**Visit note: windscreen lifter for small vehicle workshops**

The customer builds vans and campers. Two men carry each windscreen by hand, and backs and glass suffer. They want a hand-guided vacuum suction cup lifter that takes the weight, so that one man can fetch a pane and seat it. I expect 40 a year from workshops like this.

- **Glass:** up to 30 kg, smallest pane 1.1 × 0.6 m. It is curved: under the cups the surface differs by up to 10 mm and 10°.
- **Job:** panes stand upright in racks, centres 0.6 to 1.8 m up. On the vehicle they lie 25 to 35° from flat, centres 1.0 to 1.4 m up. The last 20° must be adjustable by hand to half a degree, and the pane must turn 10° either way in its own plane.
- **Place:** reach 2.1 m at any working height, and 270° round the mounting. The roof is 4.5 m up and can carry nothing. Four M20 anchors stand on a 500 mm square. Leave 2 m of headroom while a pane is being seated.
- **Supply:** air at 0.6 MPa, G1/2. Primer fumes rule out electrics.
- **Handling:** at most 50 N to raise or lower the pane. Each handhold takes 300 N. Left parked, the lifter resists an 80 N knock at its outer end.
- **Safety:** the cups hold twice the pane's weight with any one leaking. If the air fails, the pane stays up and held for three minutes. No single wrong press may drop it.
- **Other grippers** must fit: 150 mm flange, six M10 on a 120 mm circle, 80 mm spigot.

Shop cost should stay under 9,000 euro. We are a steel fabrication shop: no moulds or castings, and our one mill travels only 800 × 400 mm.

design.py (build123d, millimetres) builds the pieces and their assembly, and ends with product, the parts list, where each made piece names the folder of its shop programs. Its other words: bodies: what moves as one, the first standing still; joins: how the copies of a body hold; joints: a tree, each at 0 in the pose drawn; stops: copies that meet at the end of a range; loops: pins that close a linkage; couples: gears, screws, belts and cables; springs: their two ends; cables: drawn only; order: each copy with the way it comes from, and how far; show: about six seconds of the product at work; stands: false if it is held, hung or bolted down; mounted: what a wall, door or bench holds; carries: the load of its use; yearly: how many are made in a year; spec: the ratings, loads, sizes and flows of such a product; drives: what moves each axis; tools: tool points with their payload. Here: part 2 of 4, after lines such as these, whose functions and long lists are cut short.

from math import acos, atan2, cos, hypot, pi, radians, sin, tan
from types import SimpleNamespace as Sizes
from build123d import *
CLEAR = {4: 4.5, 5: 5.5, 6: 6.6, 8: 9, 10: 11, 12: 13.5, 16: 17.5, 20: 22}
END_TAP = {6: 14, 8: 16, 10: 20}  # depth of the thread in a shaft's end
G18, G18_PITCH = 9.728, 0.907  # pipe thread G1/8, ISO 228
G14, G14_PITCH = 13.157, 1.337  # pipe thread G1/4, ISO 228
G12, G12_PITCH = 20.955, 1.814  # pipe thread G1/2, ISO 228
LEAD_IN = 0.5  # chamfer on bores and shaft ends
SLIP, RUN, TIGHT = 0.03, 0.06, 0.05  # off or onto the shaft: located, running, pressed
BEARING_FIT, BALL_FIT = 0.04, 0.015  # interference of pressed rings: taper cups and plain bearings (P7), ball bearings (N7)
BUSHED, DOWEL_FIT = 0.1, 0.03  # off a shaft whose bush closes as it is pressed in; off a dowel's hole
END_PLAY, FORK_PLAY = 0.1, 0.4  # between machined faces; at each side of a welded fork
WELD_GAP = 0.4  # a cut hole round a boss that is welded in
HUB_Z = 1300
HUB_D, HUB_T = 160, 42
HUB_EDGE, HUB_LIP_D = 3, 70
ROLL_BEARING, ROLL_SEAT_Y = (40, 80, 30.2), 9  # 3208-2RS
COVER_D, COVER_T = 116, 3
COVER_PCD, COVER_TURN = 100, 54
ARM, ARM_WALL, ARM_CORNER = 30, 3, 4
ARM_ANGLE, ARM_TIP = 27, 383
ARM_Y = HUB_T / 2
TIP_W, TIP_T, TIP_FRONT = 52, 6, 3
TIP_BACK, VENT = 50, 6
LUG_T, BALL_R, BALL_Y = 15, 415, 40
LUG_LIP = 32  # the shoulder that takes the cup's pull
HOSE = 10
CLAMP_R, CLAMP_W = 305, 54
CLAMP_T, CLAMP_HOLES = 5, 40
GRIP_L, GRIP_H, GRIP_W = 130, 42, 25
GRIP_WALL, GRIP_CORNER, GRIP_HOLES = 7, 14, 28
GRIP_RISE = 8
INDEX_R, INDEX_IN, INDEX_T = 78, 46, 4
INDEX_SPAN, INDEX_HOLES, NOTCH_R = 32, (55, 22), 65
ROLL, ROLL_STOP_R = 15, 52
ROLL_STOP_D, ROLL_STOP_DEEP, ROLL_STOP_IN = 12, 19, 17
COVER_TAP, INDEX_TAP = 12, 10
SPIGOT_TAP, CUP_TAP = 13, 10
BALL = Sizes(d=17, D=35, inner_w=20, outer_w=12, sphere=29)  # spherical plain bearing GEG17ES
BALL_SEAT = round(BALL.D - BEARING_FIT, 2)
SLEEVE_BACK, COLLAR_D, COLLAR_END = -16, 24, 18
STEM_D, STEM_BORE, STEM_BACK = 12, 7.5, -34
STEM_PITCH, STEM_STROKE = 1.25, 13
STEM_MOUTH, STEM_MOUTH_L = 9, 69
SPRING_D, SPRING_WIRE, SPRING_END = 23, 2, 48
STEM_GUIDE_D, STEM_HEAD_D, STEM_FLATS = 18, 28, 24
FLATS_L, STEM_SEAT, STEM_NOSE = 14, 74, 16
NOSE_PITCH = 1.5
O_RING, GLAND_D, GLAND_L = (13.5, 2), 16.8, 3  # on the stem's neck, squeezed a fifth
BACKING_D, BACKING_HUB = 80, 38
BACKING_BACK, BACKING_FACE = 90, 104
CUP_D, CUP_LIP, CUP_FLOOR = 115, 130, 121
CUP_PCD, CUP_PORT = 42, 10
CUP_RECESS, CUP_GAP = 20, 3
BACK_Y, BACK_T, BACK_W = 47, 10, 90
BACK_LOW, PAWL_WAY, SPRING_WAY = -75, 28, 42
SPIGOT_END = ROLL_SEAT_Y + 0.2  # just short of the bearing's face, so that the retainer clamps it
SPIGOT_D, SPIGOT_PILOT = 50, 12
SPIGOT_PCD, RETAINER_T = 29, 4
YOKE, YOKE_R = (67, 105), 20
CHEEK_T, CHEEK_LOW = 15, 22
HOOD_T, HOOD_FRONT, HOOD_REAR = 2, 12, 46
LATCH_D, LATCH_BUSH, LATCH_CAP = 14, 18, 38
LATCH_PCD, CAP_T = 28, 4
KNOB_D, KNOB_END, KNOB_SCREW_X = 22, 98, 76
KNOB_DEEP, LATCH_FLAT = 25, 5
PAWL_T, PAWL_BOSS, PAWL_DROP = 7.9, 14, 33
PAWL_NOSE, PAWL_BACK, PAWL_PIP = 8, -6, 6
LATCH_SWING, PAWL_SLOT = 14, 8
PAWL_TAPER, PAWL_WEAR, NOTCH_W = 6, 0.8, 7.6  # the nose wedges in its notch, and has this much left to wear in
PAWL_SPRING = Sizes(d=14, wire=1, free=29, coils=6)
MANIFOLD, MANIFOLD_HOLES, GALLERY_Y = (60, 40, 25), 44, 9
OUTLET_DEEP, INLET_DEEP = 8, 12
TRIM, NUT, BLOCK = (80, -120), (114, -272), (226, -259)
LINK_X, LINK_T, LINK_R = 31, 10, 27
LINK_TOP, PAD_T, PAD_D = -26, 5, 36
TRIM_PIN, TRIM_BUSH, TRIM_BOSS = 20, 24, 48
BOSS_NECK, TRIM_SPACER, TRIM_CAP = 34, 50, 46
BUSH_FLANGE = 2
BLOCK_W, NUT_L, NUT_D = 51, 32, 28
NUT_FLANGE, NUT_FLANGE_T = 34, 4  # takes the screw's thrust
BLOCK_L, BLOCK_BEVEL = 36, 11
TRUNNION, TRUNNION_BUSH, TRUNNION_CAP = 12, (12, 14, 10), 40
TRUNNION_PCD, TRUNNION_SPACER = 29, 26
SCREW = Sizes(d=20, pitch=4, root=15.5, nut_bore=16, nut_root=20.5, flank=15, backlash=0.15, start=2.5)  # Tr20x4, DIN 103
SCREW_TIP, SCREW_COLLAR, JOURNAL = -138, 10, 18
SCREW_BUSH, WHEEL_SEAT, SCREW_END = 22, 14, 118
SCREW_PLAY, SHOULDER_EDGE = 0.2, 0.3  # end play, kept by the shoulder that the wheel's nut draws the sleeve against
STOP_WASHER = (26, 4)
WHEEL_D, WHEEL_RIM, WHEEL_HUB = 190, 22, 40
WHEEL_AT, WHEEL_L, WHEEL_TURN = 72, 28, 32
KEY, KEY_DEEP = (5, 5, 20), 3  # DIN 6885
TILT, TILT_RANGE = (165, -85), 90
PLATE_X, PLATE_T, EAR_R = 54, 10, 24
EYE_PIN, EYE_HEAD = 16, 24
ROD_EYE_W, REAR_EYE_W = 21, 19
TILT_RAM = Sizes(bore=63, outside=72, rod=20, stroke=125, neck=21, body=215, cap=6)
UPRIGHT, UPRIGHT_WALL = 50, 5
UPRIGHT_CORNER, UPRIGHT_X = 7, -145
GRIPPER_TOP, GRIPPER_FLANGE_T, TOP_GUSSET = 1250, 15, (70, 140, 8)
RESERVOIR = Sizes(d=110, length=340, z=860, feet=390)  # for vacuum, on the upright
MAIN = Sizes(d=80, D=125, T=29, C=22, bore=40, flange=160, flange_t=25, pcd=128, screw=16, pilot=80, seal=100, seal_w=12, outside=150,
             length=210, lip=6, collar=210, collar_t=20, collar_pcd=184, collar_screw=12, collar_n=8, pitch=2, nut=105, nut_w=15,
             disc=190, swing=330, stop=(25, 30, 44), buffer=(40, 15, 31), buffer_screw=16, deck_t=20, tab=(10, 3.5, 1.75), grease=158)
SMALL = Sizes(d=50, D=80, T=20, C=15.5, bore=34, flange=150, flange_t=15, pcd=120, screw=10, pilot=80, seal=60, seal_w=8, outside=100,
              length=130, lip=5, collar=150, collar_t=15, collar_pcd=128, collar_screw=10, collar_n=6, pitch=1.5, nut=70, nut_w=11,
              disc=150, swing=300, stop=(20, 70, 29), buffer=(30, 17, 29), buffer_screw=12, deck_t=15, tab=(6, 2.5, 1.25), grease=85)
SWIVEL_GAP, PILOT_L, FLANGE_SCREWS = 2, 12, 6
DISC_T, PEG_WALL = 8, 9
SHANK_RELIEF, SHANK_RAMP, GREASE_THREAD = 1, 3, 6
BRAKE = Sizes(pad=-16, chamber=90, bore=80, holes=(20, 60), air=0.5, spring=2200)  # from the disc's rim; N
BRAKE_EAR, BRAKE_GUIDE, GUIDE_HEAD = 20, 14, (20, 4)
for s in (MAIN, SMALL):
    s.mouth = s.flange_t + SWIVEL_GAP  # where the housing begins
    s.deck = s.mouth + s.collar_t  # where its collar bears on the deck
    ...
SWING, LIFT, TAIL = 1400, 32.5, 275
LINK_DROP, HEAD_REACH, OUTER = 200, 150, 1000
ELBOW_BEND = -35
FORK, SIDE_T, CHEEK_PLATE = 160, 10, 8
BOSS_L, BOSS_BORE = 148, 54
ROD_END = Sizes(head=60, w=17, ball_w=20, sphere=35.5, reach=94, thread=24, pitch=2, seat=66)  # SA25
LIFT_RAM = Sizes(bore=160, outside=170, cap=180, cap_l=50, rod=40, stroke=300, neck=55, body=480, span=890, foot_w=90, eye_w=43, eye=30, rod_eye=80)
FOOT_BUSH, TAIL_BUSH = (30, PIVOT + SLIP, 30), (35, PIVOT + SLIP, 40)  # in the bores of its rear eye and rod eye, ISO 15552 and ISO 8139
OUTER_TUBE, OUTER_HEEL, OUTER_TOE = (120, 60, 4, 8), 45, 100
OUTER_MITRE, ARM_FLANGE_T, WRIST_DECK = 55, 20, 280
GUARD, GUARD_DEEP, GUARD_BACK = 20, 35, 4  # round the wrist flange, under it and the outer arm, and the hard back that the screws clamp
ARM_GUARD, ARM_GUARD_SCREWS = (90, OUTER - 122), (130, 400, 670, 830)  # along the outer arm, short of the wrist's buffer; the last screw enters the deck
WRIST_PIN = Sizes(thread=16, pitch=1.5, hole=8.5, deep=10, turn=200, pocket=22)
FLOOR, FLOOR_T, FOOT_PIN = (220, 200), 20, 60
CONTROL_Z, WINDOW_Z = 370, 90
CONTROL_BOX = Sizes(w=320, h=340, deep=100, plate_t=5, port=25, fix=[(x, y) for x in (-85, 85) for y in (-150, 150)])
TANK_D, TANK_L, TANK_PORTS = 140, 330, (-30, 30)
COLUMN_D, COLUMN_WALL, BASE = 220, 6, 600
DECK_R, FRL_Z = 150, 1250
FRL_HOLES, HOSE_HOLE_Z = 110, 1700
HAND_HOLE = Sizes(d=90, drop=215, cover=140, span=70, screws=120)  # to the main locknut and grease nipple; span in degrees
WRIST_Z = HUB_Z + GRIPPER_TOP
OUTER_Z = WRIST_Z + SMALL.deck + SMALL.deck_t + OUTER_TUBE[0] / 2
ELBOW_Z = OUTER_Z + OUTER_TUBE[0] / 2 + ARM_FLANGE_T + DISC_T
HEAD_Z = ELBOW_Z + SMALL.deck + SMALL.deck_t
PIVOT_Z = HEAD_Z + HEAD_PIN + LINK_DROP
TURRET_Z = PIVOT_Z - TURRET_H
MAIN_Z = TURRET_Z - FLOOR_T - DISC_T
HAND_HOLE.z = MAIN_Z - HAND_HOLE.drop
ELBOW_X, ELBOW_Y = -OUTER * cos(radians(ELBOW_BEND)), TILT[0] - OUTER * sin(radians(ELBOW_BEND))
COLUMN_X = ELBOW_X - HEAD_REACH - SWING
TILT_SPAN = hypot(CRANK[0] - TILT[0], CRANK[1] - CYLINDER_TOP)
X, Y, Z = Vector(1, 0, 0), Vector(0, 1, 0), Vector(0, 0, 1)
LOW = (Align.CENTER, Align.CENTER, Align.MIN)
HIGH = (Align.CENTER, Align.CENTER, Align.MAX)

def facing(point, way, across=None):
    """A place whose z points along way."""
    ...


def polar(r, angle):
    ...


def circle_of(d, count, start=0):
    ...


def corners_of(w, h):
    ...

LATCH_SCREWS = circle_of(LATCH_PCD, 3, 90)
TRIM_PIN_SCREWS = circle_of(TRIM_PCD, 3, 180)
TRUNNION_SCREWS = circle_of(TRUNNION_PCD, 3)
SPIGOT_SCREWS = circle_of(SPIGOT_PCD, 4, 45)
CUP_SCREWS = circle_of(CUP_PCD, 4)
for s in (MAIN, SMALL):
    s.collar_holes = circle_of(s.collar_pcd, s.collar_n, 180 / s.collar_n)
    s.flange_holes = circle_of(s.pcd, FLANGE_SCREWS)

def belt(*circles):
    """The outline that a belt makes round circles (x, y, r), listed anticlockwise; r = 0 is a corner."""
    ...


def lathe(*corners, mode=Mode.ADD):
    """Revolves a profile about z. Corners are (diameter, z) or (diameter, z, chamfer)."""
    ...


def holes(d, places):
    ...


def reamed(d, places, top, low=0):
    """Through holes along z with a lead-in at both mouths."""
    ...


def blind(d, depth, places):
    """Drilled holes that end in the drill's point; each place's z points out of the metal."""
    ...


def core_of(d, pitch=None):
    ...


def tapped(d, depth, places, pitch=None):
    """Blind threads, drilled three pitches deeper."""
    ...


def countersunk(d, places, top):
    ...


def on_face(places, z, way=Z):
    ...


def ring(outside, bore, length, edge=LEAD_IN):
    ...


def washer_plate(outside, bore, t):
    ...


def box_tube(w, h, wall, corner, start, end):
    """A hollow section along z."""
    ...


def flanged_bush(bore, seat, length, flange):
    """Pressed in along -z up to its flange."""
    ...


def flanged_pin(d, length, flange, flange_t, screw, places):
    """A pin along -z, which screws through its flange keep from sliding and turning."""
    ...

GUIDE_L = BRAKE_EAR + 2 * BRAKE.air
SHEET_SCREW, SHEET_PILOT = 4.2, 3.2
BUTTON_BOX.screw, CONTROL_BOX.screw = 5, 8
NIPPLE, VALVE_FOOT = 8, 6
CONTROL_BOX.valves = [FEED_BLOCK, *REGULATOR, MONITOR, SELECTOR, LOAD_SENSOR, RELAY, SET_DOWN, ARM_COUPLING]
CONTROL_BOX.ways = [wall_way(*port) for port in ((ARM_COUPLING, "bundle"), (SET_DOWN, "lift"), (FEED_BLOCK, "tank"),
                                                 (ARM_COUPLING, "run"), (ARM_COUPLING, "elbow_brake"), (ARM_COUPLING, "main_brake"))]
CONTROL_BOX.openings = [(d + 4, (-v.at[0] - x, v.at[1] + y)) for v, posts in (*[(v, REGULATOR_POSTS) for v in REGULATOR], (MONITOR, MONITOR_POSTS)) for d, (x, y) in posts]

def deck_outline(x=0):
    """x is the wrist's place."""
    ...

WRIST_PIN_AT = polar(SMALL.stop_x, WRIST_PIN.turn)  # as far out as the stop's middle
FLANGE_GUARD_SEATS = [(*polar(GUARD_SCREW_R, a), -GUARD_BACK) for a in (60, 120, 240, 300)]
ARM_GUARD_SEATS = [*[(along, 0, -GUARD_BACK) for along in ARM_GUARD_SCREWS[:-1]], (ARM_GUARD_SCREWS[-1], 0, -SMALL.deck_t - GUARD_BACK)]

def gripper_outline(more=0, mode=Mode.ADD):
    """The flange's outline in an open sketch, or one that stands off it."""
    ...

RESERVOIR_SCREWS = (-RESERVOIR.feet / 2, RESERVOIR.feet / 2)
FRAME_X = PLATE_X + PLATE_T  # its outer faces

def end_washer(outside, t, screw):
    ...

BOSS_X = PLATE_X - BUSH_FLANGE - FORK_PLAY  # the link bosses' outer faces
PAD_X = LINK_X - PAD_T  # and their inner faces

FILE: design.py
def make_carrier_link():
    back = BACK_Y + BACK_T
    with BuildPart() as part:
        with BuildSketch():
            add(belt((back, LINK_TOP, 0), (back, BACK_LOW, 0), (*TRIM, LINK_R), (back + 28, LINK_TOP - 10, 10)))
            add(belt((*TRIM, LINK_R), (*NUT, LINK_R)))
        extrude(amount=LINK_T)
        holes(BOSS_NECK + WELD_GAP, [TRIM])
        reamed(TRUNNION_BUSH[1], [NUT], LINK_T)
    return part.part


def make_link_boss():
    step, length = PAD_T + LINK_T, BOSS_X - PAD_X
    with BuildPart() as part:
        lathe((TRIM_BUSH, 0, LEAD_IN), (BOSS_NECK, 0, LEAD_IN), (BOSS_NECK, step), (TRIM_BOSS, step), (TRIM_BOSS, length, 1), (TRIM_BUSH, length, LEAD_IN))
    return part.part


def make_boss_ring():
    return washer_plate(TRIM_BOSS, BOSS_NECK + WELD_GAP, PAD_T)


def make_nut_pad():
    return washer_plate(PAD_D, TRUNNION_BUSH[1], PAD_T)


def make_trim_bush():
    return flanged_bush(TRIM_PIN, TRIM_BUSH, BOSS_X - PAD_X - 1, TRIM_BOSS - 8)


def make_trim_spacer():
    return ring(TRIM_SPACER, TRIM_PIN + 0.5, 2 * (PAD_X - FORK_PLAY))


def make_trim_pin():
    length = 2 * FRAME_X + FORK_PLAY
    with BuildPart() as part:
        add(flanged_pin(TRIM_PIN - (BUSHED - SLIP), length, TRIM_CAP, CAP_T, 4, TRIM_PIN_SCREWS))
        tapped(6, END_TAP[6], [facing((0, 0, -length), -Z)])
    return part.part


def make_trim_washer():
    return end_washer(*STOP_WASHER, 6)


def make_nut_block():
    with BuildPart() as part:
        Box(BLOCK_W, BLOCK_W, NUT_L)
        reamed(NUT_D, [(0, 0)], NUT_L / 2, -NUT_L / 2)
        holes(TRUNNION - DOWEL_FIT, [facing((0, 0, 0), X)])
    return part.part


def helical_groove(r0, w0, r1, w1, start, turns):
    """Cuts a right-hand groove of the trim screw's pitch, w0 wide at radius r0 and w1 at r1."""
    with BuildSketch(Plane.XZ) as section:
        Polygon((r0, -w0 / 2), (r1, -w1 / 2), (r1, w1 / 2), (r0, w0 / 2), align=None)
    turn = Solid.sweep(section.sketch.face(), Wire([Edge.make_helix(SCREW.pitch, SCREW.pitch, r0)]), is_frenet=True)
    for k in range(turns):
        add(Pos(0, 0, start + k * SCREW.pitch) * turn, mode=Mode.SUBTRACT, clean=False)


def groove_width(r, side):
    """side is 1 in the screw and -1 in the nut."""
    return SCREW.pitch / 2 + SCREW.backlash / 2 + 2 * side * (r - (SCREW.d - SCREW.pitch / 2) / 2) * tan(radians(SCREW.flank))


NUT_GROOVE, SCREW_GROOVE = -NUT_L / 2 - SCREW.pitch, SCREW_TIP - SCREW.pitch  # where each helix starts
NUT_BACK = NUT_L / 2 + NUT_FLANGE_T


def nut_blank():
    with BuildPart() as part:
        lathe((SCREW.nut_bore, -NUT_L / 2, SCREW.start), (NUT_D + TIGHT, -NUT_L / 2, LEAD_IN), (NUT_D + TIGHT, NUT_L / 2), (NUT_FLANGE, NUT_L / 2),
              (NUT_FLANGE, NUT_BACK, LEAD_IN), (SCREW.nut_bore, NUT_BACK, SCREW.start))
    return part.part


def make_trim_nut():
    r0, r1 = SCREW.nut_bore / 2 - 0.3, SCREW.nut_root / 2
    with BuildPart() as part:
        add(nut_blank())
        helical_groove(r0, groove_width(r0, -1), r1, groove_width(r1, -1), NUT_GROOVE, (NUT_L + NUT_FLANGE_T) // SCREW.pitch + 2)
    return part.part


THRUST = BLOCK_L / 2 + BUSH_FLANGE + SCREW_PLAY / 2  # the screw's two thrust faces
COLLAR_AT = -THRUST - SCREW_COLLAR
RUN_OUT = 10
KEY_AT = WHEEL_AT + WHEEL_L / 2


def screw_blank():
    neck, seat, tail = SCREW.root - 0.5, WHEEL_SEAT - SLIP, WHEEL_AT + WHEEL_L - 1
    with BuildPart() as part:
        lathe((0, SCREW_TIP), (SCREW.d, SCREW_TIP, SCREW.start), (SCREW.d, COLLAR_AT - RUN_OUT), (neck, COLLAR_AT - RUN_OUT), (neck, COLLAR_AT), (STOP_WASHER[0], COLLAR_AT),
              (STOP_WASHER[0], -THRUST), (JOURNAL - BUSHED, -THRUST), (JOURNAL - BUSHED, THRUST, SHOULDER_EDGE), (seat, THRUST), (seat, tail, LEAD_IN),
              (8, tail), (8, tail + 3), (10, tail + 3), (10, SCREW_END, 1), (0, SCREW_END))
    return part.part


def make_trim_screw():
    r0, r1 = SCREW.root / 2, SCREW.d / 2 + 0.3
    with BuildPart() as part:
        add(screw_blank())
        tapped(6, END_TAP[6], [facing((0, 0, SCREW_TIP), -Z)])
        with BuildSketch(Plane.YZ.offset(WHEEL_SEAT / 2 - KEY_DEEP)):
            with Locations((0, KEY_AT)):
                SlotOverall(KEY[2], KEY[0], rotation=90)
        extrude(amount=KEY[1], mode=Mode.SUBTRACT)
        helical_groove(r0, groove_width(r0, 1), r1, groove_width(r1, 1), SCREW_GROOVE, int((COLLAR_AT - RUN_OUT - SCREW_GROOVE) / SCREW.pitch) + 2)
    return part.part


def make_bearing_block():
    with BuildPart() as part:
        Box(BLOCK_W, BLOCK_W, BLOCK_L)
        chamfer(part.edges().filter_by(Axis.Z), BLOCK_BEVEL)
        reamed(SCREW_BUSH, [(0, 0)], BLOCK_L / 2, -BLOCK_L / 2)
        holes(TRUNNION_BUSH[1], [facing((0, 0, 0), X)])
        with Locations(facing((0, 0, 0), Y)):
            Cylinder(4, BLOCK_W, align=LOW, mode=Mode.SUBTRACT)
    return part.part


def make_screw_bush():
    return flanged_bush(JOURNAL, SCREW_BUSH, 9, STOP_WASHER[0])


def make_wheel_sleeve():
    return ring(STOP_WASHER[0] - 2, WHEEL_SEAT + 0.2, WHEEL_AT - THRUST, SHOULDER_EDGE)


def make_trunnion_pin():
    return flanged_pin(TRUNNION, FRAME_X - BLOCK_W / 2 + TRUNNION_BUSH[2], TRUNNION_CAP, CAP_T, 4, TRUNNION_SCREWS)


def make_trunnion_spacer():
    return ring(TRUNNION_SPACER, TRUNNION + 0.2, PLATE_X - BLOCK_W / 2 - FORK_PLAY)


# ======== Hub carrier, with the yoke that holds the roll latch

MANIFOLD_SCREWS = circle_of(MANIFOLD_HOLES, 2)
OUTLETS = [facing((end * MANIFOLD[0] / 2, y, MANIFOLD[2] / 2), X * end) for end in (-1, 1) for y in (-GALLERY_Y, GALLERY_Y)]


def make_back_plate(slot=PAWL_SLOT):  # its top face is the rear one
    with BuildPart() as part:
        with BuildSketch():
            Circle(INDEX_R)
            Rectangle(BACK_W, 2 * INDEX_R, align=(Align.CENTER, Align.MIN), mode=Mode.INTERSECT)
            Rectangle(BACK_W, -BACK_LOW, align=(Align.CENTER, Align.MAX))
            SlotArc(Edge.make_circle(ROLL_STOP_R, start_angle=270 - ROLL, end_angle=270 + ROLL), ROLL_STOP_D + 0.6, mode=Mode.SUBTRACT)
            with Locations((0, INDEX_R)):
                SlotOverall(2 * (INDEX_R - PAWL_WAY), slot, rotation=90, mode=Mode.SUBTRACT)  # backs the pawl's nose against the frame's torque
            with Locations((0, SPRING_WAY)):
                Circle(PAWL_SPRING.d / 2 + 1, mode=Mode.SUBTRACT)  # the pawl's spring goes in through this
        extrude(amount=BACK_T)
        reamed(SPIGOT_PILOT, [(0, 0)], BACK_T)
        countersunk(6, SPIGOT_SCREWS, BACK_T)
        holes(5, MANIFOLD_SCREWS)
    return part.part


def make_spigot():
    bore, _, width = ROLL_BEARING
    shoulder, pilot = ROLL_SEAT_Y + width, SPIGOT_PILOT - SLIP
    with BuildPart() as part:
        lathe((0, SPIGOT_END), (bore, SPIGOT_END, 1), (bore, shoulder), (SPIGOT_D, shoulder), (SPIGOT_D, BACK_Y, LEAD_IN), (pilot, BACK_Y),
              (pilot, BACK_Y + 6, LEAD_IN), (0, BACK_Y + 6))
        tapped(8, END_TAP[8], [facing((0, 0, SPIGOT_END), -Z)])
        tapped(6, SPIGOT_TAP, on_face(SPIGOT_SCREWS, BACK_Y))
    return part.part


def make_retainer():
    return end_washer(SPIGOT_D - 2, RETAINER_T, 8)


def make_yoke_cheek():
    low = CHEEK_LOW - YOKE[1]
    with BuildPart() as part:
        with BuildSketch():
            add(belt((-YOKE_R, low, 0), (0, low, 0), (YOKE_R, -HOOD_REAR, 0), (0, 0, YOKE_R)))
        extrude(amount=CHEEK_T)
        reamed(LATCH_BUSH, [(0, 0)], CHEEK_T)
        holes(4, LATCH_SCREWS)
    return part.part


def make_hood():
    with BuildPart() as part:
        with BuildSketch():
            with BuildLine():
                for r in (YOKE_R, YOKE_R - HOOD_T):
                    Line((-r, -HOOD_FRONT), (-r, 0))
                    CenterArc((0, 0), r, 0, 180)
                    Line((r, 0), (r, -HOOD_REAR))
                Line((-YOKE_R, -HOOD_FRONT), (HOOD_T - YOKE_R, -HOOD_FRONT))
                Line((YOKE_R, -HOOD_REAR), (YOKE_R - HOOD_T, -HOOD_REAR))
            make_face()
        extrude(amount=BACK_W / 2, both=True)
    return part.part


YOKE_X = BACK_W / 2 + CHEEK_T


def make_latch_bush():
    """It reaches in to the pawl, and so locates it."""
    seat, length = LATCH_BUSH - SLIP, YOKE_X - PAWL_T / 2 - FORK_PLAY
    with BuildPart() as part:
        lathe((LATCH_D, -length, LEAD_IN), (seat, -length, LEAD_IN), (seat, 0), (LATCH_CAP, 0), (LATCH_CAP, CAP_T, LEAD_IN), (LATCH_D, CAP_T, LEAD_IN))
        holes(CLEAR[4], LATCH_SCREWS)
    return part.part


LATCH_X = YOKE_X + CAP_T + FORK_PLAY


def make_latch_shaft():
    """Its flat drives the pawl and takes the knob's set screw."""
    d, end = LATCH_D - RUN, KNOB_SCREW_X + 10
    with BuildPart() as part:
        lathe((0, -LATCH_X - 2), (LATCH_BUSH, -LATCH_X - 2, LEAD_IN), (LATCH_BUSH, -LATCH_X), (d, -LATCH_X), (d, end, 1), (0, end))
        with Locations((0, -LATCH_FLAT, -PAWL_T)):
            Box(LATCH_D, LATCH_D, 2 * end, align=(Align.CENTER, Align.MAX, Align.MIN), mode=Mode.SUBTRACT)
    return part.part


def make_latch_knob():
    neck = LATCH_X + 4
    with BuildPart() as part:
        lathe((0, LATCH_X), (LATCH_BUSH, LATCH_X), (LATCH_BUSH, neck), (KNOB_D, neck, LEAD_IN), (KNOB_D, KNOB_END, 1), (0, KNOB_END))
        blind(LATCH_D, KNOB_DEEP, [facing((0, 0, LATCH_X), -Z)])
        with Locations(facing((0, 0, KNOB_SCREW_X), -Y)):
            Cylinder(2, KNOB_D, align=LOW, mode=Mode.SUBTRACT)
    return part.part


HOOD_IN = YOKE_R - HOOD_T
PIP_END = (HOOD_IN - (PAWL_DROP + PAWL_PIP / 2) * sin(radians(LATCH_SWING))) / cos(radians(LATCH_SWING))


PAWL_TIP = HUB_T + PAWL_WEAR - YOKE[0]
PAWL_BEVEL = (PAWL_T - NOTCH_W) / 2 + (INDEX_T - PAWL_WEAR) * tan(radians(PAWL_TAPER))  # off each flank at the tip


def make_pawl():
    """Its tapered nose wedges in the index plate, and its pip carries the spring and stops on the hood"""
    nose, top, low = PAWL_TIP, PAWL_NOSE / 2 - PAWL_DROP, -PAWL_NOSE / 2 - PAWL_DROP
    with BuildPart() as part:
        with BuildSketch():
            Circle(PAWL_BOSS)
            Polygon((-PAWL_BOSS, 0), (-PAWL_BOSS - 2, top), (nose, top), (nose, low), (-PAWL_BOSS - 2, low), (-PAWL_BOSS, low - 5), (PAWL_BACK, low - 5),
                    (PAWL_BACK, top + 6), (PAWL_BOSS / 2, -PAWL_BOSS / 2), align=None)
            with Locations((PAWL_BACK, -PAWL_DROP)):
                Rectangle(PIP_END - PAWL_BACK, PAWL_PIP, align=(Align.MIN, Align.CENTER))
        extrude(amount=PAWL_T)
        with BuildSketch():
            Circle(LATCH_D / 2 + 0.1)
            with Locations((0, -LATCH_FLAT - 0.1)):
                Rectangle(LATCH_D, LATCH_D, align=(Align.CENTER, Align.MAX), mode=Mode.SUBTRACT)
        extrude(amount=PAWL_T, mode=Mode.SUBTRACT)
        with BuildSketch(Plane.XZ):
            for face, inward in ((0, 1), (PAWL_T, -1)):
                Polygon((nose, face), (nose + PAWL_BEVEL / tan(radians(PAWL_TAPER)), face), (nose, face + inward * PAWL_BEVEL), align=None)
        extrude(amount=2 * PAWL_DROP, both=True, mode=Mode.SUBTRACT)
    return part.part


def make_pawl_spring():
    return ring(PAWL_SPRING.d, PAWL_SPRING.d - 2 * PAWL_SPRING.wire, HOOD_IN - PAWL_BACK, 0)


def make_manifold():
    """The inlet opens into both galleries, whose ends take the four check valves"""
    with BuildPart() as part:
        Box(*MANIFOLD, align=LOW)
        holes(core_of(G18, G18_PITCH), OUTLETS[:2])
        with Locations(*OUTLETS):
            Cylinder(G18 / 2, OUTLET_DEEP, align=HIGH, mode=Mode.SUBTRACT)
        tapped(G14, INLET_DEEP, on_face([(0, 0)], MANIFOLD[2]), G14_PITCH)
        holes(CLEAR[5], MANIFOLD_SCREWS)
    return part.part


# ======== X-frame

INDEX_SCREWS = [polar(INDEX_HOLES[0], 90 + side * INDEX_HOLES[1]) for side in (-1, 1)]
HUB_COVER_HOLES = circle_of(COVER_PCD, 4, 180 - COVER_TURN)
ROLL_SEAT = ROLL_BEARING[1] - BALL_FIT


def make_hub(seat=ROLL_SEAT):
    """z runs rearward from its face."""
    width = ROLL_BEARING[2]
    with BuildPart() as part:
        lathe((seat, 0, LEAD_IN), (HUB_D, 0), (HUB_D, HUB_T, 1), (HUB_LIP_D, HUB_T), (HUB_LIP_D, ROLL_SEAT_Y + width), (seat, ROLL_SEAT_Y + width))
        fillet(part.edges().group_by(Axis.Z)[0].sort_by(SortBy.RADIUS)[-1], HUB_EDGE)
        tapped(6, COVER_TAP, on_face(HUB_COVER_HOLES, 0, -Z))
        tapped(4, INDEX_TAP, on_face(INDEX_SCREWS, HUB_T))
        blind(ROLL_STOP_D - DOWEL_FIT, ROLL_STOP_DEEP, on_face([(0, -ROLL_STOP_R)], HUB_T))
    return part.part


def make_hub_cover():
    seat = ROLL_BEARING[1] - 0.15
    with BuildPart() as part:
        lathe((0, -COVER_T), (COVER_D, -COVER_T, LEAD_IN), (COVER_D, 0), (seat, 0), (seat, ROLL_SEAT_Y, LEAD_IN), (HUB_LIP_D, ROLL_SEAT_Y), (HUB_LIP_D, 0), (0, 0))
        holes(CLEAR[6], HUB_COVER_HOLES)
    return part.part


def make_index_plate():
    with BuildPart() as part:
        with BuildSketch():
            Circle(INDEX_R)
            Circle(INDEX_IN, mode=Mode.SUBTRACT)
            Polygon((0, 0), polar(2 * INDEX_R, 90 - INDEX_SPAN), polar(2 * INDEX_R, 90 + INDEX_SPAN), align=None, mode=Mode.INTERSECT)
            with PolarLocations(NOTCH_R, 3, 90 - ROLL, 3 * ROLL):
                Rectangle(INDEX_R, NOTCH_W, align=(Align.MIN, Align.CENTER), mode=Mode.SUBTRACT)
        extrude(amount=INDEX_T)
        countersunk(4, INDEX_SCREWS, INDEX_T)
    return part.part


ARM_HEEL = HUB_D / 2 - 3


def make_arm():
    """Along z, coped to the drum."""
    with BuildPart() as part:
        box_tube(ARM, ARM, ARM_WALL, ARM_CORNER, ARM_HEEL, ARM_TIP)
        with Locations(facing((0, 0, 0), Y)):
            Cylinder(HUB_D / 2, 2 * ARM, mode=Mode.SUBTRACT)
    return part.part


def make_tip_plate():
    with BuildPart() as part:
        with BuildSketch():
            with Locations((0, (TIP_FRONT + TIP_BACK) / 2 - ARM_Y)):
                RectangleRounded(TIP_W, TIP_BACK - TIP_FRONT, 2)
            Circle(VENT / 2, mode=Mode.SUBTRACT)
        extrude(amount=TIP_T)
    return part.part


def make_lug():
    """Its top face is the rear one."""
    root, floor = ARM_TIP + TIP_T - BALL_R, LUG_T - BALL.outer_w
    with BuildPart() as part:
        with BuildSketch():
            add(belt((root, -TIP_W / 2, 0), (0, 0, TIP_W / 2), (root, TIP_W / 2, 0)))
        extrude(amount=LUG_T)
        holes(LUG_LIP, [(0, 0)])
        lathe((0, floor), (BALL_SEAT, floor), (BALL_SEAT, LUG_T - LEAD_IN), (BALL_SEAT + 2 * LEAD_IN, LUG_T), (0, LUG_T), mode=Mode.SUBTRACT)
    return part.part


def clamp_plate(hole):
    with BuildPart() as part:
        with BuildSketch():
            RectangleRounded(CLAMP_W, CLAMP_W, 2)
        extrude(amount=CLAMP_T)
        holes(hole, corners_of(CLAMP_HOLES, CLAMP_HOLES))
    return part.part


def make_clamp_front():
    return clamp_plate(5)


GRIP_SCREWS = [(0, -GRIP_HOLES / 2), (0, GRIP_HOLES / 2)]


def make_clamp_back():  # its top face lies on the arm
    with BuildPart() as part:
        add(clamp_plate(CLEAR[5]))
        countersunk(5, GRIP_SCREWS, CLAMP_T)
    return part.part


def make_grip():
    """A loop for the second hand; it stands on its -y side."""
    with BuildPart() as part:
        with BuildSketch():
            RectangleRounded(GRIP_L, GRIP_H, GRIP_CORNER)
            RectangleRounded(GRIP_L - 2 * GRIP_WALL, GRIP_H - 2 * GRIP_WALL, GRIP_CORNER - GRIP_WALL, mode=Mode.SUBTRACT)
        extrude(amount=GRIP_W)
        chamfer(part.edges().group_by(Axis.Z)[0] + part.edges().group_by(Axis.Z)[-1], 1)
        with Locations(*[facing((y + GRIP_RISE, 0, GRIP_W / 2), -Y) for _, y in GRIP_SCREWS]):
            Cylinder(2.5, GRIP_H, align=LOW, mode=Mode.SUBTRACT)
    return part.part


# ======== Cup units

CIRCLIP = Sizes(groove=16.2, outside=21, t=1)  # DIN 471 for 17


def make_guide_sleeve():
    face, d = BALL.inner_w / 2, BALL.d - 0.01
    with BuildPart() as part:
        lathe((STEM_D, SLEEVE_BACK, LEAD_IN), (d, SLEEVE_BACK, LEAD_IN), (d, -face - 1.1), (CIRCLIP.groove, -face - 1.1), (CIRCLIP.groove, -face), (d, -face),
              (d, face), (COLLAR_D, face), (COLLAR_D, COLLAR_END, LEAD_IN), (STEM_D, COLLAR_END, LEAD_IN))
    return part.part


NOSE_END, STEM_THREAD_END = STEM_SEAT + GLAND_L + STEM_NOSE, SLEEVE_BACK + 2


def make_stem():
    d, stop, under = STEM_D - RUN, COLLAR_END + STEM_STROKE, STEM_NOSE - 2.4
    with BuildPart() as part:
        lathe((STEM_BORE, STEM_BACK), (STEM_D, STEM_BACK, 1), (STEM_D, STEM_THREAD_END), (d, STEM_THREAD_END), (d, stop),
              (STEM_GUIDE_D, stop, LEAD_IN), (STEM_GUIDE_D, SPRING_END), (STEM_HEAD_D, SPRING_END, 1),
              (STEM_HEAD_D, STEM_SEAT, 1), (under, STEM_SEAT), (under, STEM_SEAT + GLAND_L), (STEM_NOSE, STEM_SEAT + GLAND_L), (STEM_NOSE, NOSE_END, 1), (STEM_BORE, NOSE_END))
        blind(STEM_MOUTH, STEM_MOUTH_L, on_face([(0, 0)], NOSE_END))
        with Locations(*[Rot(0, 0, turn) * Pos(STEM_FLATS / 2, 0, STEM_SEAT - FLATS_L) for turn in (0, 180)]):
            Box(STEM_HEAD_D, STEM_HEAD_D, 20, align=(Align.MIN, Align.CENTER, Align.MIN), mode=Mode.SUBTRACT)
    return part.part


def make_stem_spring():
    return ring(SPRING_D, SPRING_D - 2 * SPRING_WIRE, SPRING_END - COLLAR_END, 0)


def make_backing_plate():
    core, thread_end = STEM_NOSE - NOSE_PITCH, NOSE_END + 4
    with BuildPart() as part:
        lathe((GLAND_D, STEM_SEAT, LEAD_IN), (BACKING_HUB - 6, STEM_SEAT), (BACKING_HUB, STEM_SEAT + 3), (BACKING_HUB, BACKING_BACK - 6), (BACKING_D, BACKING_BACK),
              (BACKING_D, BACKING_FACE, LEAD_IN), (core, BACKING_FACE), (core, thread_end), (STEM_NOSE, thread_end), (STEM_NOSE, STEM_SEAT + GLAND_L), (GLAND_D, STEM_SEAT + GLAND_L))
        tapped(6, CUP_TAP, on_face(CUP_SCREWS, BACKING_FACE))
    return part.part


# ======== Bought parts

CAP_HEAD = {4: (7, 3), 5: (8.5, 4), 6: (10, 5), 8: (13, 6), 10: (16, 8), 12: (18, 10), 16: (24, 14)}
BUTTON_HEAD = {4: (7.6, 2.2, 2.5), 5: (9.5, 2.75, 3), 6: (10.5, 3.3, 4), 8: (14, 4.4, 5), 10: (17.5, 5.5, 6)}
SUNK_KEY = {4: 2.5, 5: 3, 6: 4}


def hexagon(flats, low, high, mode=Mode.ADD):
    with BuildSketch(Plane.XY.offset(low)) as section:
        RegularPolygon(flats / 2, 6, major_radius=False)
    extrude(section.sketch, high - low, mode=mode)


def cap_screw(d, length):
    head, key = CAP_HEAD[d]
    with BuildPart() as part:
        lathe((0, -length), (d, -length, d / 10), (d, 0), (head, 0), (head, d, d / 10), (0, d))
        hexagon(key, 0.45 * d, d, Mode.SUBTRACT)
    return part.part


def button_screw(d, length):
    head, high, key = BUTTON_HEAD[d]
    with BuildPart() as part:
        lathe((0, -length), (d, -length, d / 10), (d, 0), (head, 0), (head, 0.15 * high), (0.85 * head, 0.6 * high), (1.25 * key, high), (0, high))
        hexagon(key, 0.35 * high, high, Mode.SUBTRACT)
    return part.part


def sunk_screw(d, length):
    with BuildPart() as part:
        lathe((0, -length), (d, -length, d / 10), (d, -0.62 * d), (2.24 * d, 0), (0, 0))
        hexagon(SUNK_KEY[d], -0.44 * d, 0, Mode.SUBTRACT)
    return part.part


def hex_bolt(d, length, flats, high):
    with BuildPart() as part:
        lathe((0, -length), (d, -length, 0.6), (d, 0), (0, 0))
        hexagon(flats, 0, high)
    return part.part


def grease_nipple():
    with BuildPart() as part:
        lathe((0, -5.5), (GREASE_THREAD, -5.5, 0.5), (GREASE_THREAD, 0), (4.5, 0), (4.5, 6), (6.5, 7.5), (4, 10.5), (0, 10.5))
        hexagon(7, 0, 3)
    return part.part


def set_screw(d, length):
    with BuildPart() as part:
        lathe((0, -length), (d, -length, d / 10), (d, 0), (0, 0))
        hexagon(d / 2, -0.45 * d, 0, Mode.SUBTRACT)
    return part.part


def sheet_screw(length):
    with BuildPart() as part:
        lathe((0, -length), (SHEET_SCREW, -length, 1), (SHEET_SCREW, 0), (8, 0), (8, 3.1, 1.4), (0, 3.1))
    return part.part


def nut(d, flats, high, insert=0):
    with BuildPart() as part:
        hexagon(flats, 0, high)
        if insert:
            Cylinder(0.45 * flats, high + insert, align=LOW)
        Hole(d / 2)
    return part.part


def dowel(d, length):
    with BuildPart() as part:
        lathe((0, 0), (d, 0, d / 10), (d, length, d / 10), (0, length))
    return part.part


def o_ring(bore, cord):
    with BuildPart() as part:
        Torus((bore + cord) / 2, cord / 2)
    return part.part


def clip(size, mouth):
    with BuildPart() as part:
        with BuildSketch():
            Circle(size.outside / 2)
            Circle(size.groove / 2, mode=Mode.SUBTRACT)
            Rectangle(size.outside, mouth, align=(Align.MIN, Align.CENTER), mode=Mode.SUBTRACT)
        extrude(amount=size.t)
    return part.part


def parallel_key():
    with BuildPart() as part:
        with BuildSketch():
            SlotOverall(KEY[2], KEY[0])
        extrude(amount=KEY[1])
    return part.part


def taper_race(s, inner):
    """A taper roller bearing's cone with its rollers, or its cup; z = 0 is the cone's back face."""
    wall = (s.D - s.d) / 2
    wide, narrow = s.D - 0.4 * wall, s.D - 0.9 * wall
    with BuildPart() as part:
        if inner:
            lathe((s.d, 0, 1), (s.d + wall, 0), (wide - 0.06, s.T - s.C), (narrow - 0.06, s.T), (s.d, s.T, 1))
        else:
            lathe((wide, s.T - s.C), (s.D, s.T - s.C, LEAD_IN), (s.D, s.T, 1), (narrow, s.T))
    return part.part


def lip_seal(s):
    with BuildPart() as part:
        lathe((s.seal + 3, 0), (s.D, 0), (s.D, s.seal_w, LEAD_IN), (s.D - 4, s.seal_w), (s.D - 4, 2), (s.seal + 6, 2), (s.seal + 4, s.seal_w - 2), (s.seal, s.seal_w - 3))
    return part.part


def locknut(s):
    with BuildPart() as part:
        lathe((s.d, 0), (s.nut, 0, 3), (s.nut, s.nut_w), (s.d, s.nut_w))
        with PolarLocations(s.nut / 2, 4):
            Box(6, 7, 3 * s.nut_w, mode=Mode.SUBTRACT)
    return part.part


def tab_washer(s):
    """Its tongue lies in the spindle's keyway, and one tooth is bent into a slot of the nut."""
    (width, deep, t), body = s.tab, s.nut / 2 - 5
    with BuildPart() as part:
        with BuildSketch():
            Circle(body)
            with PolarLocations(body + 3, 13):
                Rectangle(8, 6)
            Circle(s.d / 2, mode=Mode.SUBTRACT)
            with Locations((s.d / 2, 0)):
                Rectangle(2 * deep - 0.6, width - 0.4)
        extrude(amount=t)
        with Locations((s.nut / 2 - 2.5 + t, 0, 0)):
            Box(10, 8, t, align=(Align.MIN, Align.CENTER, Align.MIN), mode=Mode.SUBTRACT)
            Box(t, 6, 7, align=(Align.MAX, Align.CENTER, Align.MIN))
    return part.part


def buffer(s):
    """Polyurethane on a steel core, counterbored for the head of its screw."""
    (outside, core, high), bore, head = s.buffer, s.buffer_screw + 0.5, CAP_HEAD[s.buffer_screw][0] + 0.6
    with BuildPart() as part:
        lathe((bore, 0), (outside, 0, 1), (outside, high, 1), (head, high), (head, core), (bore, core))
    return part.part


def guard_holes(seats):
    holes(CLEAR[4], [(x, y) for x, y, _ in seats])
    with Locations(*seats):
        Cylinder(4.5, GUARD_DEEP, align=HIGH, mode=Mode.SUBTRACT)


def flange_guard():
    """z = 0 is the flange's underside. A slit behind the upright lets it go round."""
    side = UPRIGHT / 2
    with BuildPart() as part:
        with BuildSketch():
            gripper_outline(GUARD)
            gripper_outline(0.3, Mode.SUBTRACT)
        extrude(amount=GRIPPER_FLANGE_T - 1)
        with BuildSketch():
            gripper_outline(GUARD)
            add(belt((UPRIGHT_X - side, -side, 7), (0, 0, 52), (UPRIGHT_X - side, side, 7)), mode=Mode.SUBTRACT)
            with Locations(*circle_of(SMALL.pcd, FLANGE_SCREWS, 30)):
                Circle(10, mode=Mode.SUBTRACT)
            with Locations(WRIST_PIN_AT):
                Circle(WRIST_PIN.pocket, mode=Mode.SUBTRACT)  # room for fingers
        extrude(amount=-GUARD_DEEP)
        with Locations((UPRIGHT_X - 55, 0, 0)):
            Box(60, 1, 3 * GUARD_DEEP, mode=Mode.SUBTRACT)
        guard_holes(FLANGE_GUARD_SEATS)
    return part.part


def arm_guard():
    """x runs along the outer arm, and z = 0 is its tube's underside."""
    start, end = ARM_GUARD
    with BuildPart() as part:
        with BuildSketch():
            add(deck_outline(OUTER))
            with Locations((start, 0)):
                Rectangle(end - start, OUTER_TUBE[1], align=(Align.MIN, Align.CENTER))
            with Locations((start, 0)):
                Rectangle(end - start, WRIST_DECK, align=(Align.MIN, Align.CENTER), mode=Mode.INTERSECT)
        extrude(amount=-GUARD_DEEP)
        with Locations((OUTER - WRIST_DECK - 8, 0, 0)):
            Box(WRIST_DECK, WRIST_DECK, 2 * SMALL.deck_t, align=(Align.MIN, Align.CENTER, Align.CENTER), mode=Mode.SUBTRACT)
        guard_holes(ARM_GUARD_SEATS)
    return part.part


def wrist_pin():
    """An indexing plunger with its pin drawn back; z = 0 is the flange's upper face."""
    low = -GRIPPER_FLANGE_T
    with BuildPart() as part:
        lathe((0, low - 33), (22, low - 33, 1), (22, low - 9, 1), (14, low - 9), (14, low), (WRIST_PIN.thread, low), (WRIST_PIN.thread, 0), (0, 0))
        hexagon(19, low - 7, low)
    return part.part


def ball_race(size, inner):
    """A sealed double-row bearing: the inner ring with balls and seals, or the outer ring."""
    d, outside, w = size
    rib, land, track = d + 0.3 * (outside - d), d + 0.76 * (outside - d), d + 0.86 * (outside - d)
    with BuildPart() as part:
        if inner:
            lathe((d, 0, LEAD_IN), (rib, 0), (rib, 0.6), (land - 0.06, 0.6), (land - 0.06, 0.25 * w + 0.03), (track - 0.06, 0.25 * w + 0.03), (track - 0.06, 0.75 * w - 0.03),
                  (land - 0.06, 0.75 * w - 0.03), (land - 0.06, w - 0.6), (rib, w - 0.6), (rib, w), (d, w, LEAD_IN))
        else:
            lathe((land, 0), (outside, 0, LEAD_IN), (outside, w, LEAD_IN), (land, w), (land, 0.75 * w), (track, 0.75 * w), (track, 0.25 * w), (land, 0.25 * w))
    return part.part


def bearing_ball(bore, sphere, w):
    with BuildPart() as part:
        Sphere(sphere / 2 - 0.02)
        Cylinder(sphere, w, mode=Mode.INTERSECT)
        Hole(bore / 2)
    return part.part


def ball_seat():
    with BuildPart() as part:
        lathe((0, -BALL.outer_w / 2), (BALL.D, -BALL.outer_w / 2, LEAD_IN), (BALL.D, BALL.outer_w / 2, LEAD_IN), (0, BALL.outer_w / 2))
        Sphere(BALL.sphere / 2, mode=Mode.SUBTRACT)
    return part.part


def rod_end():
    with BuildPart() as part:
        Cylinder(ROD_END.head / 2, ROD_END.w)
        with Locations(facing((ROD_END.head / 2 - 6, 0, 0), X)):
            Cylinder(ROD_END.thread / 2, ROD_END.reach - ROD_END.head / 2 + 6, align=LOW)
        Sphere(ROD_END.sphere / 2, mode=Mode.SUBTRACT)
    return part.part


def nipples(places, d, length=NIPPLE):
    """Push-in fittings: (point, way) on a unit."""
    with Locations(*[facing(point, way) for point, way in places]):
        Cylinder(d / 2 + 2, length, align=LOW)


def eye(outside, bore, width, z):
    """An eye about x."""
    with Locations(facing((0, 0, z), X)):
        Cylinder(outside / 2, width)
        Cylinder(bore / 2, width, mode=Mode.SUBTRACT)


PISTON = 30


LIFT_PORT, LIFT_PORT_DEEP = (LIFT_RAM.cap / 2 + 18, 0, LIFT_RAM.neck + LIFT_RAM.body - LIFT_RAM.cap_l / 2 + 22), 16
BURST_VALVE_L = 56


def burst_valve():
    with BuildPart() as part:
        lathe((0, -12), (G12, -12, 1), (G12, 0), (24, 0), (24, BURST_VALVE_L - 12), (18, BURST_VALVE_L - 8), (18, BURST_VALVE_L), (0, BURST_VALVE_L))
        hexagon(27, 0, 14)
    return part.part


def lift_barrel():
    """ISO 15552, along z from its rear eye; the blocking valve sits on its rod-side port."""
    r = LIFT_RAM
    top, room = r.neck + r.body, (r.body - r.stroke - PISTON) / 2
    with BuildPart() as part:
        with Locations((0, 0, r.neck)):
            Cylinder(r.outside / 2, r.body, align=LOW)
        with BuildSketch(Plane.XY.offset(r.neck), Plane.XY.offset(top - r.cap_l)):
            RectangleRounded(r.cap, r.cap, 20)
        extrude(amount=r.cap_l)
        with Locations(*[(x, y, r.neck - 6) for x, y in corners_of(140, 140)]):
            Cylinder(8, r.body + 12, align=LOW)
        with Locations((0, 0, top)):
            Cylinder(32, 50, align=LOW)
        Box(r.foot_w, 2 * r.eye, r.neck, align=LOW)
        eye(2 * r.eye, FOOT_BUSH[0], r.foot_w, 0)
        with Locations((r.cap / 2 + 18, 0, top - r.cap_l / 2)):
            Box(36, 44, 44)
        with Locations(LIFT_PORT):
            Cylinder(G12 / 2, LIFT_PORT_DEEP, align=HIGH, mode=Mode.SUBTRACT)
        nipples([((r.cap / 2 + 36, 0, top - r.cap_l / 2), X)], 6)
        with Locations((0, 0, r.neck + room)):
            Cylinder(r.bore / 2, r.stroke + PISTON, align=LOW, mode=Mode.SUBTRACT)
            Cylinder(r.rod / 2 + RUN / 2, r.body, align=LOW, mode=Mode.SUBTRACT)
    return part.part


def lift_rod():
    r = LIFT_RAM
    piston = r.neck + r.body / 2
    with BuildPart() as part:
        with Locations((0, 0, piston)):
            Cylinder(r.bore / 2 - RUN, PISTON)
            Cylinder(r.rod / 2, r.span - piston - 100, align=LOW)
            Cylinder(r.rod / 2 - 2, r.span - piston - r.eye / 2, align=LOW)
        hexagon(55, r.span - 125, r.span - 85)
        eye(r.rod_eye, TAIL_BUSH[0], r.eye_w, r.span)
    return part.part


TILT_ROOM = (TILT_RAM.body - TILT_RAM.stroke - PISTON) / 2
TILT_SPARE = 0.6  # stroke left beyond the upright frame
TILT_PORTS = [(x, -TILT_RAM.outside / 2 - 10, z) for x, z in ((-8, TILT_RAM.neck + 14), (8, TILT_RAM.neck + TILT_RAM.body - 60))]


def tilt_barrel():
    """Along z from its rear eye, with a throttle and pilot check on each port."""
    r = TILT_RAM
    end = r.neck + r.body
    with BuildPart() as part:
        lathe((0, r.neck), (r.outside, r.neck, 2), (r.outside, end, 2), (38, end), (38, end + 4), (0, end + 4))
        for seam in (r.neck + r.cap, end - r.cap):
            lathe((r.outside + 1, seam - 1.3), (r.outside - 1.6, seam), (r.outside + 1, seam + 1.3), mode=Mode.SUBTRACT)
        with BuildSketch(Plane.XZ):
            Polygon((-REAR_EYE_W / 2, 0), (REAR_EYE_W / 2, 0), (REAR_EYE_W / 2, r.neck - 4), (15, r.neck), (-15, r.neck), (-REAR_EYE_W / 2, r.neck - 4), align=None)
        extrude(amount=14, both=True)
        eye(28, EYE_PIN, REAR_EYE_W, 0)
        with Locations(*[(x, y, r.neck) for x, y in circle_of(r.outside - 14, 4, 45)]):
            Cylinder(4, 4, align=HIGH)
        with Locations(*[(x, y + 4, z) for x, y, z in TILT_PORTS]):
            Box(14, 22, 16)
        nipples([((x, y, z + 8), Z) for x, y, z in TILT_PORTS], 6)
        with Locations((0, 0, r.neck + TILT_ROOM)):
            Cylinder(r.bore / 2, r.stroke + PISTON, align=LOW, mode=Mode.SUBTRACT)
            Cylinder(r.rod / 2 + RUN / 2, r.body, align=LOW, mode=Mode.SUBTRACT)
    return part.part


def tilt_rod():
    r = TILT_RAM
    piston = r.neck + r.body - TILT_ROOM - PISTON - TILT_SPARE
    with BuildPart() as part:
        with Locations((0, 0, piston)):
            Cylinder(r.bore / 2 - RUN, PISTON, align=LOW)
            Cylinder(r.rod / 2, TILT_SPAN - piston - 14, align=LOW)
        hexagon(24, TILT_SPAN - 62, TILT_SPAN - 52)
        eye(42, EYE_PIN, ROD_EYE_W, TILT_SPAN)
    return part.part

BRAKE_DECK = SMALL.deck + DISC_T / 2
BRAKE_SEAT = BRAKE_DECK - 2 * BRAKE.air
BRAKE_TOP = BRAKE_SEAT + 70


def brake_body():
    """x = 0 is the disc's rim and z = 0 its middle; +z is the deck's side. The springs lie behind the piston."""
    with BuildPart() as part:
        with BuildSketch(Plane.XZ):
            Polygon((-32, -18), (40, -18), (40, BRAKE_SEAT), (-32, BRAKE_SEAT), (-32, 12), (4, 12), (4, -DISC_T / 2 - BRAKE.air), (-32, -DISC_T / 2 - BRAKE.air), align=None)
        extrude(amount=35, both=True)
        with Locations((BRAKE.holes[0], 0, BRAKE_SEAT)):
            Box(26, 2 * BRAKE.holes[1] + 26, BRAKE_EAR, align=HIGH)
        with Locations((BRAKE.pad, 0, BRAKE_SEAT + 2)):
            Cylinder(BRAKE.chamber / 2, BRAKE_TOP - BRAKE_SEAT - 2, align=LOW)
        with Locations((BRAKE.pad, 0, BRAKE_SEAT)):
            Cylinder(15, 2, align=LOW)
        nipples([((BRAKE.pad, 0, BRAKE_TOP), Z)], 6)
        with Locations((BRAKE.pad, 0, 12)):
            Cylinder(8 + RUN / 2, BRAKE_SEAT, align=LOW, mode=Mode.SUBTRACT)
        with Locations((BRAKE.pad, 0, BRAKE_SEAT + 8)):
            Cylinder(BRAKE.bore / 2, 14, align=LOW, mode=Mode.SUBTRACT)
        with Locations(*[(BRAKE.holes[0], side * BRAKE.holes[1], BRAKE_SEAT) for side in (-1, 1)]):
            Cylinder(BRAKE_GUIDE / 2, BRAKE_EAR, align=HIGH, mode=Mode.SUBTRACT)
    return part.part


def brake_piston():
    """As air holds it off the disc."""
    face, d = DISC_T / 2 + BRAKE.air, BRAKE.bore - RUN
    with BuildPart() as part:
        lathe((0, face), (28, face), (28, 11), (16, 11), (16, BRAKE_SEAT + 12), (d, BRAKE_SEAT + 12), (d, BRAKE_SEAT + 22), (0, BRAKE_SEAT + 22))
    return part.part


def air_service_unit():
    """Lockable shut-off, filter and regulator on a strap; z points away from the column."""
    with BuildPart() as part:
        Box(26, FRL_HOLES + 24, 4, align=LOW)
        holes(CLEAR[6], [(0, side * FRL_HOLES / 2) for side in (-1, 1)])
        with Locations((0, 0, 4)):
            Box(170, 56, 60, align=LOW)
        with Locations(facing((-30, -28, 34), -Y)):
            Cylinder(22, 110, align=LOW)
        with Locations(facing((45, 28, 34), Y), facing((-65, 28, 34), Y)):
            Cylinder(18, 50, align=LOW)
        with Locations((45, 0, 64)):
            Cylinder(22, 22, align=LOW)
        nipples([((-85, 0, 34), -X), ((85, 0, 34), X)], 16, 16)
    return part.part


TANK_Y = TANK_D / 2 + 8


def air_tank():
    """It stands on two straps; y is up."""
    with BuildPart() as part:
        with Locations(facing((0, 0, TANK_Y), Y)):
            Cylinder(TANK_D / 2, TANK_L)
        fillet(part.edges().filter_by(GeomType.CIRCLE), 28)
        with Locations(facing((0, 0, TANK_Y), Y)):
            Cylinder(TANK_D / 2 - 3, TANK_L - 60, mode=Mode.SUBTRACT)
        for y in {y for _, y in CONTROL_BOX.fix}:
            with Locations((0, y, 0)):
                Box(194, 26, 4, align=LOW)
                Box(50, 26, 30, align=LOW)
        holes(CLEAR[8], CONTROL_BOX.fix)
        nipples([((x, -TANK_L / 2, TANK_Y), -Y) for x in TANK_PORTS], 14, 16)
    return part.part


RESERVOIR_Y = RESERVOIR.d / 2 + 8


def vacuum_tank():
    """It stands on one strap; y is up."""
    with BuildPart() as part:
        with Locations(facing((0, 0, RESERVOIR_Y), Y)):
            Cylinder(RESERVOIR.d / 2, RESERVOIR.length)
        fillet(part.edges().filter_by(GeomType.CIRCLE), 20)
        with Locations(facing((0, 0, RESERVOIR_Y), Y)):
            Cylinder(RESERVOIR.d / 2 - 2, RESERVOIR.length - 30, mode=Mode.SUBTRACT)
        Box(30, RESERVOIR.feet + 24, 4, align=LOW)
        with Locations(*[(0, y / 2, 0) for y in RESERVOIR_SCREWS]):
            Box(30, 26, 10, align=LOW)
        holes(CLEAR[6], [(0, y) for y in RESERVOIR_SCREWS])
        nipples([((0, -RESERVOIR.length / 2, RESERVOIR_Y), -Y)], 8)
    return part.part


def valve(v, posts=()):
    with BuildPart() as part:
        Box(*v.size, align=LOW)
        fillet(part.edges().filter_by(Axis.Z), 2)
        (x, y), (w, h, _) = v.feet[0], v.size
        with Locations(*v.feet):
            Box(*((2 * (x - w / 2) + 2, 12) if x > w / 2 else (12, 2 * (y - h / 2) + 2)), VALVE_FOOT, align=LOW)
        holes(CLEAR[4], v.feet)
        for d, point, out in v.ports.values():
            nipples([(point, out)], d)
        for d, place in posts:
            with Locations(place):
                Cylinder(d / 2, v.box.deep + 10, align=LOW)
    return part.part


PANEL_THREAD, PANEL_BODY, PANEL_DEEP, PANEL_PORT = 22, 18, 28, 4.5


def panel_unit(head, high, ports=(-1, 1)):
    """A push-button valve, gauge or whistle; z = 0 is the panel's face."""
    with BuildPart() as part:
        lathe((0, -PANEL_DEEP), (PANEL_BODY, -PANEL_DEEP), (PANEL_BODY, -12), (PANEL_THREAD, -12), (PANEL_THREAD, 0), (head, 0), (head, high, 1), (head - 8, high), (head - 8, high + 2), (0, high + 2))
        nipples([((side * PANEL_PORT, 0, -PANEL_DEEP), -Z) for side in ports], 4)
    return part.part


def stop_valve():
    with BuildPart() as part:
        add(panel_unit(29, 10))
        lathe((0, 12), (20, 12), (20, 16), (40, 16, 1), (40, 26, 4), (0, 26))
    return part.part


def release_button():
    with BuildPart() as part:
        add(panel_unit(29, 10))
        lathe((25, 9), (29, 9), (29, 20, 0.5), (25, 20, 0.5))
    return part.part


def brake_switch():
    with BuildPart() as part:
        add(panel_unit(29, 10))
        Box(6, 24, 24, align=LOW)
    return part.part


def whistle():
    with BuildPart() as part:
        add(panel_unit(26, 16, [0]))
        with Locations((0, 0, 18)):
            Hole(4, 12)
    return part.part


def handwheel():
    rim, at = WHEEL_D / 2 - WHEEL_RIM / 2, WHEEL_L - 5
    with BuildPart() as part:
        with Locations((0, 0, at)):
            Torus(rim, WHEEL_RIM / 2)
        lathe((0, 0), (WHEEL_HUB, 0, 2), (WHEEL_HUB, WHEEL_L, 2), (0, WHEEL_L))
        with BuildSketch(Plane.XY.offset(at - 8)):
            with PolarLocations(0, 3):
                Polygon((0, -14), (rim, -11), (rim, 11), (0, 14), align=None)
        extrude(amount=12)
        with Locations((rim - 14, 0, at - 13)):
            Cylinder(4, 30, align=LOW)
        with Locations((rim - 14, 0, at + 12)):
            Cone(7, 9, 48, align=LOW)
        Hole(WHEEL_SEAT / 2)
        Box(WHEEL_SEAT / 2 + 2.3, KEY[0], 3 * WHEEL_L, align=(Align.MIN, Align.CENTER, Align.CENTER), mode=Mode.SUBTRACT)
    return part.part


def suction_cup():
    """Nitrile on a steel insert, with a thin lip, a recess round its port, and a support ring whose gaps let the vacuum through."""
    with BuildPart() as part:
        with BuildSketch(Plane.XZ):
            with BuildLine():
                rim, neck = CUP_D / 2, BACKING_D / 2 - 2
                Polyline((neck, BACKING_FACE + 7), (neck, BACKING_FACE), (CUP_PORT / 2, BACKING_FACE), (CUP_PORT / 2, CUP_FLOOR - 2), (CUP_RECESS / 2, CUP_FLOOR - 2), (CUP_RECESS / 2 + 1, CUP_FLOOR),
                         (rim - 25, CUP_FLOOR), (rim - 24, CUP_FLOOR + 2), (rim - 20, CUP_FLOOR + 2), (rim - 19, CUP_FLOOR), (rim - 16, CUP_FLOOR))
                SagittaArc((rim - 16, CUP_FLOOR), (rim - 1, CUP_LIP), -0.8)
                Line((rim - 1, CUP_LIP), (rim, CUP_LIP - 1.5))
                SagittaArc((rim, CUP_LIP - 1.5), (neck, BACKING_FACE + 7), 1.5)
            make_face()
        revolve(axis=Axis.Z)
        with Locations((0, 0, CUP_FLOOR)), PolarLocations(rim - 22, 4, 45):
            Box(8, CUP_GAP, 3, align=LOW, mode=Mode.SUBTRACT)
        countersunk(6, CUP_SCREWS, CUP_FLOOR)
    return part.part


STEM_FITTING = 36


def stem_fitting():
    with BuildPart() as part:
        hexagon(17, 0, 14)
        lathe((0, 14), (15, 14), (15, STEM_FITTING - 5), (12, STEM_FITTING - 5), (12, STEM_FITTING - 2), (16, STEM_FITTING - 2), (16, STEM_FITTING), (0, STEM_FITTING))
        Hole(STEM_BORE / 2)
        Cylinder(STEM_D / 2, 13, align=LOW, mode=Mode.SUBTRACT)
    return part.part


CUP_VALVE_L = 28


def cup_valve():
    """It shuts when its cup or hose draws air, so that the other three hold; its ball is left out"""
    with BuildPart() as part:
        lathe((0, -6), (G18, -6), (G18, 0), (14, 0), (14, CUP_VALVE_L, 1), (0, CUP_VALVE_L))
        hexagon(14, 0, 6)
        Hole(3)
    return part.part


INLET_L = 20


def inlet_fitting():
    with BuildPart() as part:
        lathe((0, -7), (G14, -7), (G14, 0), (15, 0), (15, INLET_L), (0, INLET_L))
        hexagon(17, 0, 6)
        Hole(4)
    return part.part


def grommet(hole, wall):
    """z = 0 is the wall's outer face."""
    bore, lip = hole - 3.5, hole + 3
    with BuildPart() as part:
        lathe((bore, 1.5, 0.5), (lip, 1.5, 0.5), (lip, 0), (hole, 0), (hole, -wall), (lip, -wall), (hole - 1, -wall - 2), (bore, -wall - 2))
    return part.part


HOSE_OFF = ARM / 2 + HOSE / 2 + 0.5


def strap(w, h, corner, d, width, t):
    """A band round a tube and the hose that lies on its +x side."""
    x, y = w / 2 - corner, h / 2 - corner
    loop = lambda t: belt((-x, -y, corner + t), (x, -y, corner + t), (w / 2 + d / 2 + 0.5, 0, d / 2 + 0.5 + t), (x, y, corner + t), (-x, y, corner + t))
    with BuildPart() as part:
        with BuildSketch():
            add(loop(t))
            add(loop(0), mode=Mode.SUBTRACT)
        extrude(amount=width / 2, both=True)
    return part.part


# ======== Places

FLIP = Rot(180, 0, 0)
GRIPPER = Pos(0, 0, HUB_Z)
COLUMN = Pos(COLUMN_X, ELBOW_Y, 0)
TURRET = COLUMN * Pos(0, 0, TURRET_Z)
SWING_ARM = COLUMN * Pos(0, 0, PIVOT_Z)
HEAD = Pos(ELBOW_X, ELBOW_Y, HEAD_Z)
OUTER_ARM = Pos(ELBOW_X, ELBOW_Y, OUTER_Z) * Rot(0, 0, ELBOW_BEND)
A1 = COLUMN * Pos(0, 0, MAIN_Z) * FLIP  # each swivel: z from the spindle's flange into the housing
A3 = Pos(ELBOW_X, ELBOW_Y, ELBOW_Z)
A4 = Pos(0, TILT[0], WRIST_Z) * Rot(0, 0, ELBOW_BEND)
A1_DECK = A1 * Rot(0, 0, -90)
A3_SPINDLE, A4_SPINDLE = A3 * Rot(0, 0, ELBOW_BEND), Pos(0, TILT[0], WRIST_Z) * Rot(0, 0, -90)
BRAKE_MOUNTS = [A1_DECK * Pos(MAIN.disc, 0, -DISC_T / 2), A3 * Pos(SMALL.disc, 0, -DISC_T / 2)]
BRAKES = [BRAKE_MOUNTS[0] * Pos(0, 0, BRAKE.air), BRAKE_MOUNTS[1]]  # the main caliper lies on its disc, the elbow's hangs on its guides
BRAKE_GUIDES = [[mount * Pos(BRAKE.holes[0], side * BRAKE.holes[1], BRAKE_DECK - GUIDE_L) * FLIP for side in (-1, 1)] for mount in BRAKE_MOUNTS]
SPINDLES = ((A1, MAIN), (A3_SPINDLE, SMALL), (A4_SPINDLE, SMALL))
PIVOT_BOSSES = [SWING_ARM * facing((x, BOSS_L / 2, 0), -Y) for x in (0, SWING)]
COLUMN_COVER = COLUMN * Pos(0, 0, HAND_HOLE.z)
VACUUM_TANK = GRIPPER * facing((UPRIGHT_X - UPRIGHT / 2, TILT[0], RESERVOIR.z), -X, -Y)
LIFT_CYLINDER = TURRET * facing((-TAIL, 0, FOOT_PIN), Z, -Y)
LEVEL_ENDS = [SWING_ARM * facing((0, 0, -LINK_DROP), -Y), SWING_ARM * facing((SWING, 0, -LINK_DROP), -Y, -X)]
CONTROLS = TURRET * facing((0, -FORK / 2 - SIDE_T, CONTROL_Z), -Y)
TANK = TURRET * facing((0, FORK / 2 + SIDE_T, CONTROL_Z), Y, -X)
SERVICE = COLUMN * facing((0, -COLUMN_D / 2, FRL_Z), -Y)
